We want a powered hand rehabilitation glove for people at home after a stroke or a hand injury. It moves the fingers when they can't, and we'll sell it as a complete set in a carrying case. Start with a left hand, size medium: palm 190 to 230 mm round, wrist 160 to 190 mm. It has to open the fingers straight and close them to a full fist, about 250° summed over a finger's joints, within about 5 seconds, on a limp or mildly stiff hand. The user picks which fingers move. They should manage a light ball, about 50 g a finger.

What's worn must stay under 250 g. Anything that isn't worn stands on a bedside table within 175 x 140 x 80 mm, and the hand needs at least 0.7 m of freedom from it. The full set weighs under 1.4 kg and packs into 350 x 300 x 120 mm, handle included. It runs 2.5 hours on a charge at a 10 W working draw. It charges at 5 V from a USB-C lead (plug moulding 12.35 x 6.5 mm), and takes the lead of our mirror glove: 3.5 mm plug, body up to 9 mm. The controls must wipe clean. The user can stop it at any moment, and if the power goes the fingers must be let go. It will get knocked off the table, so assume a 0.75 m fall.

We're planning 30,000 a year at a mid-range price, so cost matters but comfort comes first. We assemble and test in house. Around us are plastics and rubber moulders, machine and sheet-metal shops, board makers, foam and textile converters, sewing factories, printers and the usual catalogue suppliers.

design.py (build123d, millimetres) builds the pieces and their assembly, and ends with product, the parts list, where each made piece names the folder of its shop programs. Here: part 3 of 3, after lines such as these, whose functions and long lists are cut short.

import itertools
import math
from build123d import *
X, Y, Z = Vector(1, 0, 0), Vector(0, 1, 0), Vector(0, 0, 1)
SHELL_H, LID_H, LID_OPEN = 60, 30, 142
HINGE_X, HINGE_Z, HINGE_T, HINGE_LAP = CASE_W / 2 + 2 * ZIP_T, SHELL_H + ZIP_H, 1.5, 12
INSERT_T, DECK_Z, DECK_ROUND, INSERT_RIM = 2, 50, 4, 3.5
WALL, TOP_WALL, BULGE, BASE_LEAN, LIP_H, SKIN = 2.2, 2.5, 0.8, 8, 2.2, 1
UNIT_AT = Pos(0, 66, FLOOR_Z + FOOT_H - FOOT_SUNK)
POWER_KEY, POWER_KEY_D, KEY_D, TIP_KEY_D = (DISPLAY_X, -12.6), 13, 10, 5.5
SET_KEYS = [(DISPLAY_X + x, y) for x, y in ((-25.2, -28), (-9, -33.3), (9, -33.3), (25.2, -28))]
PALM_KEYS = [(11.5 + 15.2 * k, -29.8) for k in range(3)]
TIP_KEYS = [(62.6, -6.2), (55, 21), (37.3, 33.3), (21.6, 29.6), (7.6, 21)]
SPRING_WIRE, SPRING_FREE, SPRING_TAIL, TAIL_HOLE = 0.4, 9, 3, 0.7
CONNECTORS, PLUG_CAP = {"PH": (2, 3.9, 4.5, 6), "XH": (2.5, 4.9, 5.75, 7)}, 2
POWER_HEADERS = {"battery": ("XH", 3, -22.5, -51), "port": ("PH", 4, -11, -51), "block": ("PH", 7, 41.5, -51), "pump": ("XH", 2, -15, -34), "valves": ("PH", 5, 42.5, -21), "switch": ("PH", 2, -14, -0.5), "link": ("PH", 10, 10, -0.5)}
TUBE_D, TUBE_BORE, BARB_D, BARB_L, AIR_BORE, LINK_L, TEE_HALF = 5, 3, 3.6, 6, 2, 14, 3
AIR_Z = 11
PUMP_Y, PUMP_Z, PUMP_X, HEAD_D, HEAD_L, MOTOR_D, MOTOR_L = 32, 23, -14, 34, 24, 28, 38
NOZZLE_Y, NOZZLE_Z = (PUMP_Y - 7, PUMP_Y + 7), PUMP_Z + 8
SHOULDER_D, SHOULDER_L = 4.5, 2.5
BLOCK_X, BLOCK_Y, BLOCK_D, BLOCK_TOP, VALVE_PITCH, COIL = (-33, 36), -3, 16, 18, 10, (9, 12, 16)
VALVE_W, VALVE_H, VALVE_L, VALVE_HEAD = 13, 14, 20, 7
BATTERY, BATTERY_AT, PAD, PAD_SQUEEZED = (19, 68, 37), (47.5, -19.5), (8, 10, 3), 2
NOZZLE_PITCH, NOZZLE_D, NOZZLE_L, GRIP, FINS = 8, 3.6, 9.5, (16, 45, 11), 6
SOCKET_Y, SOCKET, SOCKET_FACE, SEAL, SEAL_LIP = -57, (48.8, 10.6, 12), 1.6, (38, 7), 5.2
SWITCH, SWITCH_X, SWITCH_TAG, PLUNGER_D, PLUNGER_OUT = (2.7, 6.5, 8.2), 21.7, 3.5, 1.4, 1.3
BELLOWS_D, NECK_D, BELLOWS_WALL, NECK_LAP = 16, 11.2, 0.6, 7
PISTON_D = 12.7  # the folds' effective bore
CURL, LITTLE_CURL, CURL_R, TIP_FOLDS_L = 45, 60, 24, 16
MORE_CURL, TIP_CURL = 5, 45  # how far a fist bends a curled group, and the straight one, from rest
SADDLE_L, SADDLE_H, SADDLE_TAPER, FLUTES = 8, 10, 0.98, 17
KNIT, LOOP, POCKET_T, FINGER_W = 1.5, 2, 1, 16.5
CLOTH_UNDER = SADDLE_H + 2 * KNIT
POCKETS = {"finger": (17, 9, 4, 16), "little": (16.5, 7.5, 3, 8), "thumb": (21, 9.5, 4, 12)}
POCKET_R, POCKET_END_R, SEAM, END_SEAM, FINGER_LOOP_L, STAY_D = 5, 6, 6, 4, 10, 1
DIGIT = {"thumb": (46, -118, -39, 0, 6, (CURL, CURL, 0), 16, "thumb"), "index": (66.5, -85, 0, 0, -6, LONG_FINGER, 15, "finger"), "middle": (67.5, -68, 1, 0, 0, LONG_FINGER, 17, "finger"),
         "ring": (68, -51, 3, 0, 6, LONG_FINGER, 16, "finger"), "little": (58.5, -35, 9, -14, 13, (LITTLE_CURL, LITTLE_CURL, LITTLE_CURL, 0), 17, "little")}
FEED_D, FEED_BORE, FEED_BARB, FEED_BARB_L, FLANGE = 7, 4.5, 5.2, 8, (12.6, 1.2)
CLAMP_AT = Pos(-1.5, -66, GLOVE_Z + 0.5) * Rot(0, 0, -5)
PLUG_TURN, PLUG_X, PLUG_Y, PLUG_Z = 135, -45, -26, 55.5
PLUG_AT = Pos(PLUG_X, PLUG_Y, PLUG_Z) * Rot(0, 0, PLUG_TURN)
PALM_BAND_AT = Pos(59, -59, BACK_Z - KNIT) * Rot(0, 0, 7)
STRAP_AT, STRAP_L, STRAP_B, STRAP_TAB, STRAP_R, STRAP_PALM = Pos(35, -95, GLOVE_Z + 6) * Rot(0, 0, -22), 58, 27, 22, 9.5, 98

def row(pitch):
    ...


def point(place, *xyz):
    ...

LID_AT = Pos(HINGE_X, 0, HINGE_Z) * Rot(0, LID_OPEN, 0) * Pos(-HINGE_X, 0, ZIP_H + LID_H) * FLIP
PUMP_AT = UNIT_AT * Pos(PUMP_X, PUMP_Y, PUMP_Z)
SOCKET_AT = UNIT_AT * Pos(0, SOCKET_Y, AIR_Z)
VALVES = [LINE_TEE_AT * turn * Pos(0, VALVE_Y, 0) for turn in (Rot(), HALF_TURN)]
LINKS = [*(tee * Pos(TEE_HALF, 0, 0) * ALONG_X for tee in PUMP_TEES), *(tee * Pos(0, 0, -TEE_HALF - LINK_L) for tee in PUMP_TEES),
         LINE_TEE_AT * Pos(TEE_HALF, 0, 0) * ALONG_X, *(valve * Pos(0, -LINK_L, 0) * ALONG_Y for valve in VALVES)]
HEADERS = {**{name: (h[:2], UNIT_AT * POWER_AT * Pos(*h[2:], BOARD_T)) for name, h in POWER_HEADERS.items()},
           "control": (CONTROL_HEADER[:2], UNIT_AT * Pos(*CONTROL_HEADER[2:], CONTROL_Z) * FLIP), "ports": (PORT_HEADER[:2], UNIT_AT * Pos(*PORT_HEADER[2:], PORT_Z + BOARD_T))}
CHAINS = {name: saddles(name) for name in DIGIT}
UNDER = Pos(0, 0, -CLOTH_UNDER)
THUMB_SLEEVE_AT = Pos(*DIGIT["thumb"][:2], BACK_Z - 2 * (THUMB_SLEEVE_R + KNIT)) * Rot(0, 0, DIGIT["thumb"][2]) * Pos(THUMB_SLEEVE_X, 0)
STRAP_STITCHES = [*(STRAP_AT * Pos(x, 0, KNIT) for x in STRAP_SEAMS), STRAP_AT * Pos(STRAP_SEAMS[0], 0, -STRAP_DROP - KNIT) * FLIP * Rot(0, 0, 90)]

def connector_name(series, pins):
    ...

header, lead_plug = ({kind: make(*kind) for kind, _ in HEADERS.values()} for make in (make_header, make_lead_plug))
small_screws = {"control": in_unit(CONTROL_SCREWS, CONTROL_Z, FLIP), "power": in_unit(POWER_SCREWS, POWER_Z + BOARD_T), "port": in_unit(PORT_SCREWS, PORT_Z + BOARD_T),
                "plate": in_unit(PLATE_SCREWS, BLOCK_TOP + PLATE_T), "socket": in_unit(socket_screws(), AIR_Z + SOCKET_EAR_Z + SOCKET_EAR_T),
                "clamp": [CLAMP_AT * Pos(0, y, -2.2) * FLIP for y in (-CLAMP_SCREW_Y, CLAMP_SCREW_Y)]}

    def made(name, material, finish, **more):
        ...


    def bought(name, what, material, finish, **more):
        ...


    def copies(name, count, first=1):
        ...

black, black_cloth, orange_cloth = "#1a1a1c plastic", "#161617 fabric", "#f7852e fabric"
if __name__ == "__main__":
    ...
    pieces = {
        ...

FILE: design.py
        **{name: {"bought": f"nickel-plated touch spring {d} x {SPRING_FREE} with solder tail", "material": "spring steel", "finish": "nickel"}
           for name, d in (("Power key spring", POWER_KEY_D), ("Key spring", KEY_D), ("Fingertip key spring", TIP_KEY_D))},
        **{f"{part} {connector_name(series, n)}": {"bought": f"JST {series} connector {n} way", "material": "PA6", "finish": "white plastic"} for part in ("Header", "Lead plug") for series, n in header},
        **bought("USB socket", "USB-C receptacle 6 pin 5 V 3 A", "stainless steel 304", "stainless steel", grams=0.7), **bought("Mirror jack", "3.5 mm jack socket PJ-320D", "PA6", black, grams=0.7),
        **bought("Pressure sensor", "pressure sensor XGZP6859D -100 to 200 kPa", "PA6", black, grams=0.4),
        **bought("Pump", "diaphragm air pump 7.4 V 7 W, 8 L/min, +120 / -60 kPa", "mild steel S235", "zinc steel", grams=160), **made("Pump sleeve", "rubber EPDM", "black rubber"),
        **bought("Pump screw", "washer-head tapping screw M3x10 with shoulder 4.5 x 2.5", "mild steel S235", "zinc steel", threads=[{"male": True, "d": 3, "pitch": -1.2, "from": [0, 0, -SHOULDER_L], "to": [0, 0, -10]}]),
        **bought("Valve block", "six-gang solenoid air valve 6 V 6 x 0.9 W, normally open", "acetal (POM)", "grey plastic", grams=85), **made("Valve plate", "ABS", black),
        **bought("Blow valve", "3/2 solenoid air valve 6 V 1.3 W, normally closed", "mild steel S235", "zinc steel", grams=16),
        **bought("Suction valve", "3/2 solenoid air valve 6 V 1.3 W, normally open", "mild steel S235", "zinc steel", grams=16),
        **bought("Exhaust valve", "air relief valve +120 kPa", "acetal (POM)", "white plastic", grams=2), **bought("Intake valve", "vacuum relief valve -60 kPa", "acetal (POM)", "blue plastic", grams=2),
        **bought("Tee", "barbed tee for 3 mm tube", "acetal (POM)", "white plastic"),
        **{f"{name} tube": {"bought": "silicone tube 5 x 3", "material": "silicone", "finish": "#e4e4dc rubber", "tube": TUBE_D, "flexible": True} for name in ("Link", "Pressure", "Suction", "Sensor", "Middle", "Inner", "Outer")},
        **bought("Battery", "lithium battery pack 2 x 18650, 7.4 V 3500 mAh, with protection board and thermistor", "PVC", "blue plastic", grams=98), **made("Battery plate", "ABS", black),
        **made("Battery pad", "foam", "black rubber"),
        **made("Socket body", "ABS", black), **made("Socket seal", "silicone", "grey rubber"), **made("Socket lid", "ABS", black),
        **bought("Plug switch", "plunger microswitch 30 V 0.5 A", "PA6", black, grams=0.3), **bought("Switch plunger", "plunger microswitch 30 V 0.5 A", "PA6", "red plastic"),
        "Small screw": {"bought": "TAPPING 2.2x6.5"}, "Long screw": {"bought": "TAPPING 2.9x13"}, "Foot": {"bought": "FOOT 10x2"},
        **made("Glove back", "fabric", black_cloth), **made("Wrist flap", "fabric", black_cloth), **made("Strap", "fabric", orange_cloth), **made("Hook patch", "fabric", black_cloth),
        **{name: {"bought": "polyester sewing thread", "material": "fabric", "finish": "#c85a14 fabric"} for name in ("Box stitch", "Strap seam", "Thumb seam", "Finger seam", "Little seam", "Pocket seam")},
        **bought("Binding", "polyester overlock thread", "fabric", "#323236 fabric"),
        **made("Finger root", "fabric", black_cloth), **made("Little root", "fabric", black_cloth), **made("Finger back", "fabric", orange_cloth), **made("Little back", "fabric", orange_cloth),
        **made("Finger tip", "fabric", orange_cloth), **made("Thumb tip", "fabric", orange_cloth), **made("Little tip", "fabric", orange_cloth),
        **made("Tip pocket", "fabric", orange_cloth), **made("Thumb pocket", "fabric", orange_cloth), **made("Little pocket", "fabric", orange_cloth),
        **made("Finger loop", "fabric", orange_cloth), **made("Little loop", "fabric", orange_cloth), **made("Palm band", "fabric", orange_cloth),
        **made("Heel pad", "fabric", black_cloth), **made("Thumb pad", "fabric", black_cloth),
        **made("Thumb sleeve", "fabric", black_cloth), **made("Clamp tab", "fabric", black_cloth),
        # TPU of 85 Shore A, with a modulus of 15 MPa
        **made("Bellows", "TPU", black, flexible=True), **made("Little bellows", "TPU", black, flexible=True), **made("Tip bellows", "TPU", black, flexible=True),
        **made("Saddle", "PP", black), **made("Tip cap", "PP", black), **made("Nipple", "ABS", black),

        **made("Cradle", "PP", black), **made("End cradle", "PP", black), **made("Collar cradle", "PP", black), **made("Winged cradle", "PP", black),
        **{f"{name.capitalize()} feed tube": {"bought": "soft TPU tube 7 x 4.5", "material": "TPU", "finish": black, "tube": FEED_D} for name in DIGIT},
        **made("Joiner", "acetal (POM)", black), **made("Clamp base", "ABS", black), **made("Clamp lid", "ABS", "#2a2a2c plastic"),
        **bought("Ribbon", "five-way TPU ribbon hose 5 x 3", "TPU", "#1c1c1d rubber"), **made("Plug", "acetal (POM)", black),
    }

    def screws_of(*uses):
        names = iter(copies("Small screw", sum(map(len, small_screws.values()))))
        return [name for use, places in small_screws.items() for name in itertools.islice(names, len(places)) if use in uses]

    def at(*xyz):
        return point(UNIT_AT, *xyz)

    def put(names, way, travel):
        return {"put": names if isinstance(names, list) else [names], "from": way, "travel": travel}

    def eased(names):
        return {"put": names if isinstance(names, list) else [names], "in_place": "threaded"}

    socket_name = {name: f"{connector_name(*kind)}-{[k for k in HEADERS if HEADERS[k][0] == kind].index(name) + 1}" for name, (kind, _) in HEADERS.items()}
    header_of, plug_of = ({name: f"{part} {end}" for name, end in socket_name.items()} for part in ("Header", "Lead plug"))
    springs = ["Power key spring-1", *copies("Key spring", len(SET_KEYS + PALM_KEYS)), *copies("Fingertip key spring", len(TIP_KEYS))]
    finger_tubes = ["Outer tube-1", "Inner tube-1", "Middle tube-1", "Inner tube-2", "Outer tube-2"]
    feeds = [f"{name.capitalize()} feed tube-1" for name in DIGIT]
    strap_seams = [*copies("Box stitch", 2), *copies("Strap seam", len(STRAP_STITCHES))]
    air_joins = [("Pump-1", "Link tube-1"), ("Pump-1", "Link tube-2"), ("Tee-1", "Link tube-1"), ("Tee-2", "Link tube-2"), ("Tee-1", "Link tube-3"), ("Tee-2", "Link tube-4"),
                 ("Exhaust valve-1", "Link tube-3"), ("Intake valve-1", "Link tube-4"), ("Tee-1", "Pressure tube-1"), ("Tee-2", "Suction tube-1"),
                 ("Blow valve-1", "Pressure tube-1"), ("Suction valve-1", "Suction tube-1"), ("Blow valve-1", "Link tube-6"), ("Suction valve-1", "Link tube-7"),
                 *(("Tee-3", tube) for tube in copies("Link tube", 3, 5)), ("Valve block-1", "Link tube-5"), ("Valve block-1", "Sensor tube-1"), ("Pressure sensor-1", "Sensor tube-1"),
                 *((end, tube) for tube in finger_tubes for end in ("Valve block-1", "Socket lid-1")),
                 *((f"{end}-{k + 1}", feed) for k, feed in enumerate(feeds) for end in ("Joiner", "Nipple")), *((end, "Ribbon-1") for end in (*copies("Joiner", 5), "Plug-1"))]
    joins = [["Case insert-1", "Case shell-1", "glue"], ["Zip-1", "Case shell-1", "sew"], ["Lid zip-1", "Case lid-1", "sew"], ["Handle-1", "Case shell-1", "sew"], ["Mesh pocket-1", "Case lid-1", "sew"],
             ["Hinge strip-1", "Case shell-1", "sew"], ["Hinge strip-1", "Case lid-1", "sew"],
             ["Face panel-1", "Top shell-1", "glue"], ["Battery pad-1", "Battery plate-1", "glue"], *([f, "Base-1", "glue"] for f in copies("Foot", 4)),
             ["Peel film-1", "Face panel-1", "glue"],  # a light tack, peeled off before use
             *([s, "Control board-1", "solder"] for s in (*springs, header_of["control"])), *([s, "Power board-1", "solder"] for s in ("Pressure sensor-1", *map(header_of.get, POWER_HEADERS))),
             *([s, "Port board-1", "solder"] for s in ("USB socket-1", "Mirror jack-1", header_of["ports"])),
             ["Pump-1", "Pump sleeve-1", "press"], ["Socket lid-1", "Socket body-1", "weld"], *([*pair, "press"] for pair in air_joins),
             *([part, "Glove back-1", "sew"] for part in ("Wrist flap-1", "Palm band-1", "Thumb sleeve-1", "Clamp tab-1", *copies("Binding", 2))), ["Clamp tab-1", "Clamp base-1", "sew"],
             *([part, "Wrist flap-1", "sew"] for part in ("Hook patch-1", "Strap-1")), *([part, "Strap-1", "sew"] for part in ("Hook patch-2", *strap_seams)),
             *([part, "Palm band-1", "sew"] for part in ("Hook patch-3", "Box stitch-3", "Heel pad-1")), ["Thumb pad-1", "Thumb sleeve-1", "sew"]]
    unit = ["Base-1", "Band-1", "Top shell-1", "Face panel-1", "Peel film-1", "Light mask-1", "Control board-1", "Power board-1", "Port board-1", *springs, *header_of.values(), *plug_of.values(),
            "USB socket-1", "Mirror jack-1", "Pressure sensor-1", "Pump-1", "Pump sleeve-1", *copies("Pump screw", 2), "Valve block-1", "Valve plate-1", "Blow valve-1", "Suction valve-1", "Exhaust valve-1",
            "Intake valve-1", *copies("Tee", 3), *copies("Link tube", len(LINKS)), "Pressure tube-1", "Suction tube-1", "Sensor tube-1", *finger_tubes, "Battery-1", "Battery plate-1", "Battery pad-1", "Socket body-1",
            "Socket seal-1", "Socket lid-1", "Plug switch-1", *screws_of("control", "power", "port", "plate", "socket"), *copies("Long screw", 6), *copies("Foot", 4)]
    bodies = {"case": ["Case shell-1"], "lid": ["Case lid-1", "Lid zip-1", "Mesh pocket-1"], "unit": unit, "plug": ["Plug-1"], "plunger": ["Switch plunger-1"],
              "glove": ["Glove back-1", "Wrist flap-1", "Strap-1", "Palm band-1", "Thumb sleeve-1", "Clamp tab-1", "Heel pad-1", "Thumb pad-1", *copies("Hook patch", 3), *strap_seams, "Box stitch-3", *copies("Binding", 2),
                        *copies("Nipple", 5), *feeds, *copies("Joiner", 5), "Clamp base-1", "Clamp lid-1", *screws_of("clamp"), "Ribbon-1"]}

    swing, ready_y, glove_lift = 90 - PLUG_TURN, PLUG_Y + 4, 90
    chord = Vector(-PLUG_X, ready_y - PLUG_Y)
    pivot = PLUG_AT.position + chord / 2 + chord.cross(Z) / 2 / math.tan(math.radians(-swing / 2))
    unit_lift, plug_in = PLUG_Z - SOCKET_AT.position.Z, SOCKET_AT.position.Y - ready_y
    joints = [{"name": "lid", "type": "hinge", "on": "case", "moves": "lid", "at": [HINGE_X, 0, HINGE_Z], "axis": Y, "range": [-LID_OPEN, 180 - LID_OPEN], "flexes": "Hinge strip-1", "holds_by": "hand", "after": {"glove": 0, "plug.slide": 0}},
              {"name": "unit", "type": "slide", "on": "case", "moves": "unit", "at": UNIT_AT.position, "axis": Z, "range": [0, DECK_Z], "comes_out": True, "holds_by": "hand", "after": {"plug.slide": 0}},
              {"name": "glove", "type": "slide", "on": "case", "moves": "glove", "at": CLAMP_AT.position, "axis": [-0.3, 0, 1], "range": [0, glove_lift], "loose": True},
              {"name": "plug", "type": "turn-slide", "on": "case", "moves": "plug", "at": pivot, "axis": Y, "about": Z, "range": {"slide": [0, plug_in], "turn": [swing, 0]}, "loose": True, "after": {"unit": unit_lift, "plug.turn": swing}},
              {"name": "plunger", "type": "slide", "on": "unit", "moves": "plunger", "at": point(SOCKET_AT, SWITCH_X, 0, 0), "axis": Y, "range": [0, PLUNGER_OUT]}]
    followers = [{"joint": "plunger", "between": ["Switch plunger-1", "Plug-1"], "toward": -1}]

    # Held to length between its saddles, a group of folds (0.7 N/mm) squirms at 165 kPa and lobes at -115 kPa; the little finger's at 130 and -95 kPa.
    # On a hand the wearer's joints are the pivots, 22 below the bellows' axis. A straight finger stretches its strip by 8, and a fist of 250 degrees by 51; the 74 free millimetres give 59.
    # Opening: 60 kPa of suction pull 7.6 N, which seats the pocket on the fingertip. That is 0.17 N m at each joint of a half-open finger; the folds (0.14 N/mm) take 4.1 N once it is straight, and leave 0.08 N m.
    # Unpowered, the empty fingers curl through 180 degrees; on a hand the same length of bellows leaves them half open, at about 75, and 100 kPa close a limp finger to 195.
    # Closing: pressure x effective bore x the lever above the taut cloth, at the controller's 100 kPa and at the exhaust valve's 120 kPa. Hand, cloth and pressure end the stroke.
    lever = CLOTH_UNDER - KNIT / 2
    torque = 0.1 * math.pi * PISTON_D**2 / 4 * lever / 1000
    drives, tools, bends, stays, digit_steps, sewing, fitting, flows, curl, counts = [], [], [], [], [], [], [], [], {}, {}
    slings = [["Ribbon-1", "glove", "plug"]]

    def another(piece):
        counts[piece] = counts.get(piece, 0) + 1
        return f"{piece}-{counts[piece]}"

    def stay(name, links, side):
        """Braided polyester cord along one side of a digit, bar-tacked to the back at the collar and to the pocket under the cap, and caught in the sides of loop and pocket.
        Level with the wearer's joints, it is taut on a straight finger and doesn't hinder a fist. The pair takes the thrust, so the pocket stays on the fingertip."""
        wide, through = POCKETS[DIGIT[name][-1]][0] / 2 - 1.5 * STAY_D, []
        for link, place in zip(links, CHAINS[name]):
            through += [[link, point(place * UNDER, 0, side * wide, -POCKET_T - STAY_D)], [link, point(place * UNDER, SADDLE_L, side * 1.5 * STAY_D, -POCKET_T - STAY_D)]]
        through[:2] = [["glove", point(CHAINS[name][0] * UNDER, SADDLE_L - 2, side * (FINGER_W / 2 - STAY_D), -LOOP - STAY_D / 2)]]
        return {"d": STAY_D, "finish": orange_cloth, "through": through[:-1]}

    for d, (name, chain) in enumerate(CHAINS.items(), 1):
        curls, extension, kind = DIGIT[name][5:]
        groups, own = len(curls), "Little" if name == "little" else "Finger"
        links, ups = ["glove", *(f"{name} {k + 1}" for k in range(groups))], [place.z_axis.direction for place in chain]
        folds = [another({0: "Tip bellows", CURL: "Bellows", LITTLE_CURL: "Little bellows"}[angle]) for angle in curls]
        panels = [another(f"{own} root"), *(another(f"{own} back") for _ in curls[2:]), another(f"{kind.capitalize()} tip")]
        cradles = [another("Winged cradle" if name in ("thumb", "index") else "Collar cradle"), *(another("Cradle") for _ in curls[1:]), another("End cradle")]
        clips = [*(another("Saddle") for _ in curls), f"Tip cap-{d}"]
        stall, stitches = another("Tip pocket" if kind == "finger" else f"{kind.capitalize()} pocket"), another(f"{kind.capitalize()} seam")
        tube, zigzags = [f"Nipple-{d}", *folds], {side: another("Pocket seam") for side in (-1, 1)}
        for k, angle in enumerate(curls):
            bodies[links[k]] += [cradles[k], clips[k], folds[k]]
            bodies[links[k + 1]] = [panels[k]]
            middle = (CURL_R - lever) * math.tan(math.radians(angle / 2)) if angle else TIP_FOLDS_L / 2
            low, high = -angle - extension / groups, MORE_CURL if angle else TIP_CURL
            joints.append({"name": links[k + 1], "type": "hinge", "on": links[k], "moves": links[k + 1], "at": point(chain[k], SADDLE_L / 2 + middle, 0, -lever),
                           "axis": chain[k].y_axis.direction, "range": [low, high], "flexes": folds[k], "after": {"unit": unit_lift, "plug.turn": swing}})
            drives.append({"joint": links[k + 1], "by": [folds[k], clips[k + 1]], "rated": torque, "peak": 1.2 * torque, "speed": high - low})
            slings.append([panels[k], links[k], links[k + 1]])
        bodies[links[-1]] += [cradles[-1], clips[-1], stall, stitches, *zigzags.values()]
        bends += [[stall, cradles[-2]], [stall, clips[-2]]]  # the pocket's mouth bends with the last group
        joins += [[*pair, "glue"] for pair in zip(tube, tube[1:])] + [[*pair, "snap"] for pair in zip(clips, cradles)]
        joins += [[*pair, "sew"] for pair in (*zip(["Glove back-1", *panels], [*panels, stall]), *zip(cradles, ["Glove back-1", *panels]), *zip(cradles, panels), (stitches, panels[-1]), *((seam, stall) for seam in zigzags.values()))]
        steps = [*(put(panel, -way, 4) for panel, way in zip(panels, ups)), *(put(bed, way, 4) for bed, way in zip(cradles[1:], ups[1:])), put(stall, -ups[-1], 4), put(stitches, ups[-1], 4)]
        steps += [put(seam, chain[-1].y_axis.direction * side, 4) for side, seam in zigzags.items()]
        if kind != "thumb":
            loop = another(f"{own} loop")
            bodies[links[2]].append(loop)
            joins += [[loop, panel, "sew"] for panel in panels[1:3]]
            steps.append(put(loop, chain[2].y_axis.direction, 25))
        stays += [stay(name, links, side) for side in (-1, 1)]
        digit_steps += [{"group": name, "steps": steps},
                        {"group": f"{name} tube", "steps": [put(part, place.x_axis.direction, NECK_LAP + 1) for part, place in zip(folds, chain)]}]
        sewing += [put(f"@{name}", chain[0].x_axis.direction, 70), put(cradles[0], ups[0], 10)]
        fitting += [put(tube[0], ups[0], 10), eased(f"@{name} tube"), *(put(clip, way, 18) for clip, way in zip(clips, ups))]
        tools.append({"on": clips[-1], "at": point(chain[-1], SADDLE_L, 0, -lever), "payload_kg": 0.05})
        flows.append({"of": "air", "bar": 1.2, "in": point(PLUG_AT, NOZZLE_L - 1, -row(NOZZLE_PITCH)[d - 1], 0), "out": chain[-1].position, "bore": 1.2})
        curl[name] = dict(zip(links[1:], curls))
    flows += [{"of": "air", "bar": 1.2, "in": at(PUMP_X + 1, NOZZLE_Y[0], NOZZLE_Z), "out": at(x, SOCKET_Y + 3, AIR_Z), "bore": 1.4} for x in row(NOZZLE_PITCH)]
    flows.append({"of": "air", "bar": 0.6, "in": at(0, SOCKET_Y + 3, AIR_Z), "out": at(PUMP_X + 1, NOZZLE_Y[1], NOZZLE_Z), "bore": 1.4})

    def pose(share, *names):
        """From straight at 0 to a fist at 1."""
        return {joint: (share - 1) * angle if angle else share * TIP_CURL / 2 for name in names for joint, angle in curl[name].items()}

    def pins_of(name):
        """Where the wires leave a plug."""
        (series, pins), place = HEADERS[name]
        pitch, _, _, high = CONNECTORS[series]
        return [point(place, pitch * (k - (pins - 1) / 2), 0, high + PLUG_CAP) for k in range(pins)]

    def leads(name, ends, way, via, colours=("red", "black"), d=1.2, fan=X, first=0):
        """One wire from each pin of a plug to its terminal."""
        return [{"d": d, "finish": f"{colours[k % len(colours)]} rubber",
                 "through": [["unit", pins_of(name)[first + k], Z], *(["unit", at(*p) - fan * (d + 0.1) * (k - (len(ends) - 1) / 2)] for p in via), ["unit", end, way]]}
                for k, end in enumerate(ends)]

    # Rails: USB 5 V 2 A, port board -> port lead -> charger on the power board -> pack, 7.4 V, cut off at 5 A by its own protection and at 3 A by the fuse.
    # The switched 7.4 V feeds the pump (1 A, 2.8 A stalled, on a 3 A plug) and eight coils (1.3 A in all, pulsed down to 6 V), each by its own wire, MOSFET and flyback diode.
    # A stalled pump is shut off by the controller, which reads its shunt, or else by its own resettable fuse. That trips at 2.8 A, and holds 1.6 A, or 1.15 A at 60 C, against 1.05 A on a full pack.
    # A coil pulls in at 6 V and is then held at 3 V, a quarter of its power. Pump 7 W, logic and lamps 1.5 W and coils 0.6 W make 9.1 W, or 10 W with four fingers held; the pack's 25.9 Wh last 2.8 or 2.6 h.
    # The power key is the stop: each touch turns a flip-flop over, which alone switches that rail. The controller can clear it but not hold it, and the charging lead wakes the logic only.
    # 5 V, 0.2 A with every lamp lit, feeds controller and pressure sensor and, through the ten-way link, the lamps and keys; a standby 5 V, 1 mA, feeds the power key and its flip-flop.
    # The mirror contact comes in by the port lead. The pump's gate runs through the switch lead, so pulling the plug also stops it.
    # To close the hand, blow and suction valve are both on: the pump's outlet feeds the line and its inlet breathes. To open it, both rest: the inlet draws on the line and the outlet breathes.
    # A finger's valve is on to hold that finger or leave it out, and the block's sixth is on while the unit works. Without power all six open, and vent pressure and vacuum alike.
    strip_z, rear, slant = BLOCK_TOP + COIL[2] + 0.5, BLOCK_Y + COIL[1] / 2, Vector(0.7, -0.7, 0)
    cables = [*leads("battery", [at(BATTERY_AT[0] + x, 8, WALL + BATTERY[2]) for x in (2, 0, -2)], -Z, [(27, 1, 55), (37, 4, 55), (46, 7, 48)], ("red", "white", "black"), 1.4, slant),
              *leads("port", pins_of("ports")[::-1], -Z, [(14, 6, 55), (34, 19, 51), (56, 19, 45), (65, 14, 32)], ("red", "black", "yellow", "black"), fan=slant),
              *leads("switch", [point(SOCKET_AT, SWITCH_X, SOCKET[1] + SWITCH_TAG, z) for z in (2, -2)], -Y, [(14, -54.5, 52), (15, -57.5, 46), (16, -57, 34), (18, -46, 25), (20, -35, 21), (21.5, -36, 14)], ("yellow", "black"), 0.9),
              *leads("block", [at(x, rear, strip_z) for x in range(-10, -24, -2)], -Y, [(-40, 5, 53), (-36, 13, 48), (-28, 16, 40), (-19, 11, 35)], ("red", "blue", "green", "yellow", "white", "grey", "black")),
              *leads("valves", [point(VALVES[0], x, VALVE_HEAD + 11, VALVE_H / 2) for x in (4, 1)], -Z, [(-42, -25, 54), (-53, -2, 50), (-45, 21, 41), (-46.5, 31.5, 30)]),
              *leads("valves", [point(VALVES[1], x, VALVE_HEAD + 12, VALVE_H / 2) for x in (2, -2)], -Z, [(-50, -34, 53), (-55, -38, 46), (-54, -39, 34)], fan=Y, first=3),
              *leads("pump", [point(PUMP_AT, HEAD_L + MOTOR_L + 2, y, 1.4) for y in (-9, 9)], -Z, [(21, -17, 55), (40, -11, 50), (54, 2, 46), (54, 18, 50), (50.5, 31, 42)], d=1.5, fan=slant),
              *leads("link", pins_of("control"), Z, [(-10, -45, 53), (-10, -22, 51), (-10, -8, 49.5), (-10, 8, 42.5), (-10, 30, 44), (-10, 37, 50), (-10, 29, 56), (-10, 20, 52), (-10, 13, 46.5)], ("grey",), 0.9, 2 * X),
              *stays]

    # The cloth is sewn and the cradles are sewn on before any bellows goes in. Each digit's tube is bonded with its keys in their notches, then onto its nipple, and is tested for leaks before the saddles snap on.
    # The clamp's tab is bar-tacked to the back with the feed tubes folded aside, before they go on their nipples.
    down, up = -Z, Z
    order = [
        put("Case shell-1", up, 10), put("Handle-1", -X, 10), put(["Zip-1", *copies("Zip slider", 2)], up, 40), put("Case insert-1", up, 70), put("Hinge strip-1", up, 30),
        {"group": "lid", "steps": [put("Case lid-1", up, 10), put("Mesh pocket-1", LID_AT.z_axis.direction, 30), put("Lid zip-1", LID_AT.z_axis.direction, 20)]}, put("@lid", -LID_AT.z_axis.direction, 30),
        {"group": "control board", "steps": [put("Control board-1", up, 10), put(springs, up, 15), put(header_of["control"], down, 10), put("Light mask-1", up, 15)]},
        {"group": "power board", "steps": [put("Power board-1", up, 10), put(list(map(header_of.get, POWER_HEADERS)), up, 15), put("Pressure sensor-1", down, 15), put("Sensor tube-1", down, 10)]},
        {"group": "top", "steps": [put("Top shell-1", up, 10), put("@control board", down, 35), put(screws_of("control"), down, 20), put(plug_of["control"], down, 15), put("Face panel-1", up, 10), put("Peel film-1", up, 10)]},
        {"group": "port board", "steps": [put("Port board-1", up, 10), put(["USB socket-1", "Mirror jack-1", header_of["ports"]], up, 10)]},
        {"group": "socket", "steps": [put("Socket body-1", Y, 10), put("Socket seal-1", Y, 20), put(["Plug switch-1", "Switch plunger-1"], Y, 20), put("Socket lid-1", Y, 20)]},
        {"group": "pump", "steps": [put("Pump-1", X, 10), put("Pump sleeve-1", X, 45), put(copies("Link tube", 2), -X, 10), put(copies("Tee", 2), -X, 10), put(copies("Link tube", 2, 3), down, 10), put(["Exhaust valve-1", "Intake valve-1"], down, 10)]},
        {"group": "valves", "steps": [put("Valve block-1", up, 10), put("Link tube-5", -X, 10), put("Tee-3", -X, 10), put("Link tube-6", Y, 10), put("Link tube-7", -Y, 10), put("Blow valve-1", Y, 10), put("Suction valve-1", -Y, 10),
                                      put(finger_tubes, -Y, 8), put("@socket", -Y, 8)]},
        {"group": "bridge", "steps": [put("Battery plate-1", up, 10), put("Battery pad-1", down, 25)]},
        {"group": "unit", "steps": [
            put("Base-1", up, 10), {"put": ["@port board"], "path": [[-3, 0, 0], [0, 0, 60]]}, put(screws_of("port"), up, 30), put(plug_of["ports"], up, 20),
            put("@pump", up, 60), put(copies("Pump screw", 2), up, 45), put("@valves", up, 60), put(screws_of("socket"), up, 30), put("Valve plate-1", up, 45), put(screws_of("plate"), up, 35),
            put("Battery-1", up, 60), put("@bridge", up, 45), put(copies("Long screw", 2, 5), up, 40), eased(["Pressure tube-1", "Suction tube-1"]),
            put("@power board", up, 30), put(screws_of("power"), up, 20), put("Band-1", up, 45), put([plug_of[name] for name in POWER_HEADERS if name != "battery"], up, 20), put(plug_of["battery"], up, 20),
            put("@top", up, 40), put(copies("Long screw", 4), down, 70), put(copies("Foot", 4), down, 10)]},
        put("@unit", up, 70),
        *digit_steps,
        {"group": "clamp base", "steps": [put("Clamp base-1", up, 10), put("Clamp tab-1", down, 10)]},
        {"group": "hoses", "steps": [put("Ribbon-1", up, 10), put(copies("Joiner", 5), CLAMP_AT.x_axis.direction, 12), put("Plug-1", PLUG_AT.x_axis.direction, 8), put(feeds, CLAMP_AT.x_axis.direction, 12),
                                     put("@clamp base", down, 1.5), put("Clamp lid-1", up, 12), put(screws_of("clamp"), down, 8)]},
        {"group": "flap", "steps": [put("Wrist flap-1", up, 10), put("Hook patch-1", up, 10)]},
        {"group": "strap", "steps": [put("Strap-1", up, 10), put(["Hook patch-2", "Box stitch-2", "Strap seam-3"], down, 5), put(["Box stitch-1", *copies("Strap seam", 2)], up, 5)]},
        {"group": "thumb sleeve", "steps": [put("Thumb sleeve-1", up, 10), put("Thumb pad-1", -THUMB_SLEEVE_AT.x_axis.direction, 30)]},
        {"group": "palm band", "steps": [put("Palm band-1", up, 10), put("Heel pad-1", -PALM_BAND_AT.x_axis.direction, 45), put("Hook patch-3", PALM_BAND_AT.x_axis.direction, 25), put("Box stitch-3", down, 5)]},
        {"group": "glove", "steps": [put("Glove back-1", up, 10), put(copies("Binding", 2), up, 5), put("@thumb sleeve", down, 20), put("@palm band", down, 20), put("@flap", Y, 90), *sewing,
                                     put("@strap", STRAP_AT.x_axis.direction, 120), *fitting, {"put": ["@hoses"], "path": [[-10, 0, 0], [0, 0, 0.5], [-60, 0, 0]]}]},
        put("@glove", up, 100),
    ]
    fingers = list(DIGIT)[1:]
    product = {
        "name": "Pneumatic hand rehabilitation glove", "yearly": 30000, "pieces": pieces, "bodies": bodies, "joins": joins, "joints": joints, "followers": followers, "slings": slings, "bends": bends,
        "drives": drives, "tools": tools, "cables": cables, "order": order,
        "show": [{"move": {"glove": glove_lift, "unit": unit_lift, "plug.turn": swing}, "seconds": 0.9}, {"move": {"plug.slide": plug_in}, "seconds": 0.4}, {"light": True, "seconds": 0.2},
                 {"move": pose(-0.06, *DIGIT), "seconds": 1.2}, {"move": pose(0.95, *fingers), "seconds": 1.1}, {"move": pose(0.8, "thumb"), "seconds": 0.6},
                 {"move": pose(0, *DIGIT), "seconds": 1}, {"move": pose(0.7, "index", "thumb"), "seconds": 1}],
        # The mass is an estimate: unit 670 g, glove 180 g, case 300 g.
        "spec": {"grams": 1150, "volts": 7.4, "watts": 10, "run_hours": 2.5, "flows": flows, "loads": [{"in": "Bellows-1", "bar": 1.2}]},
    }
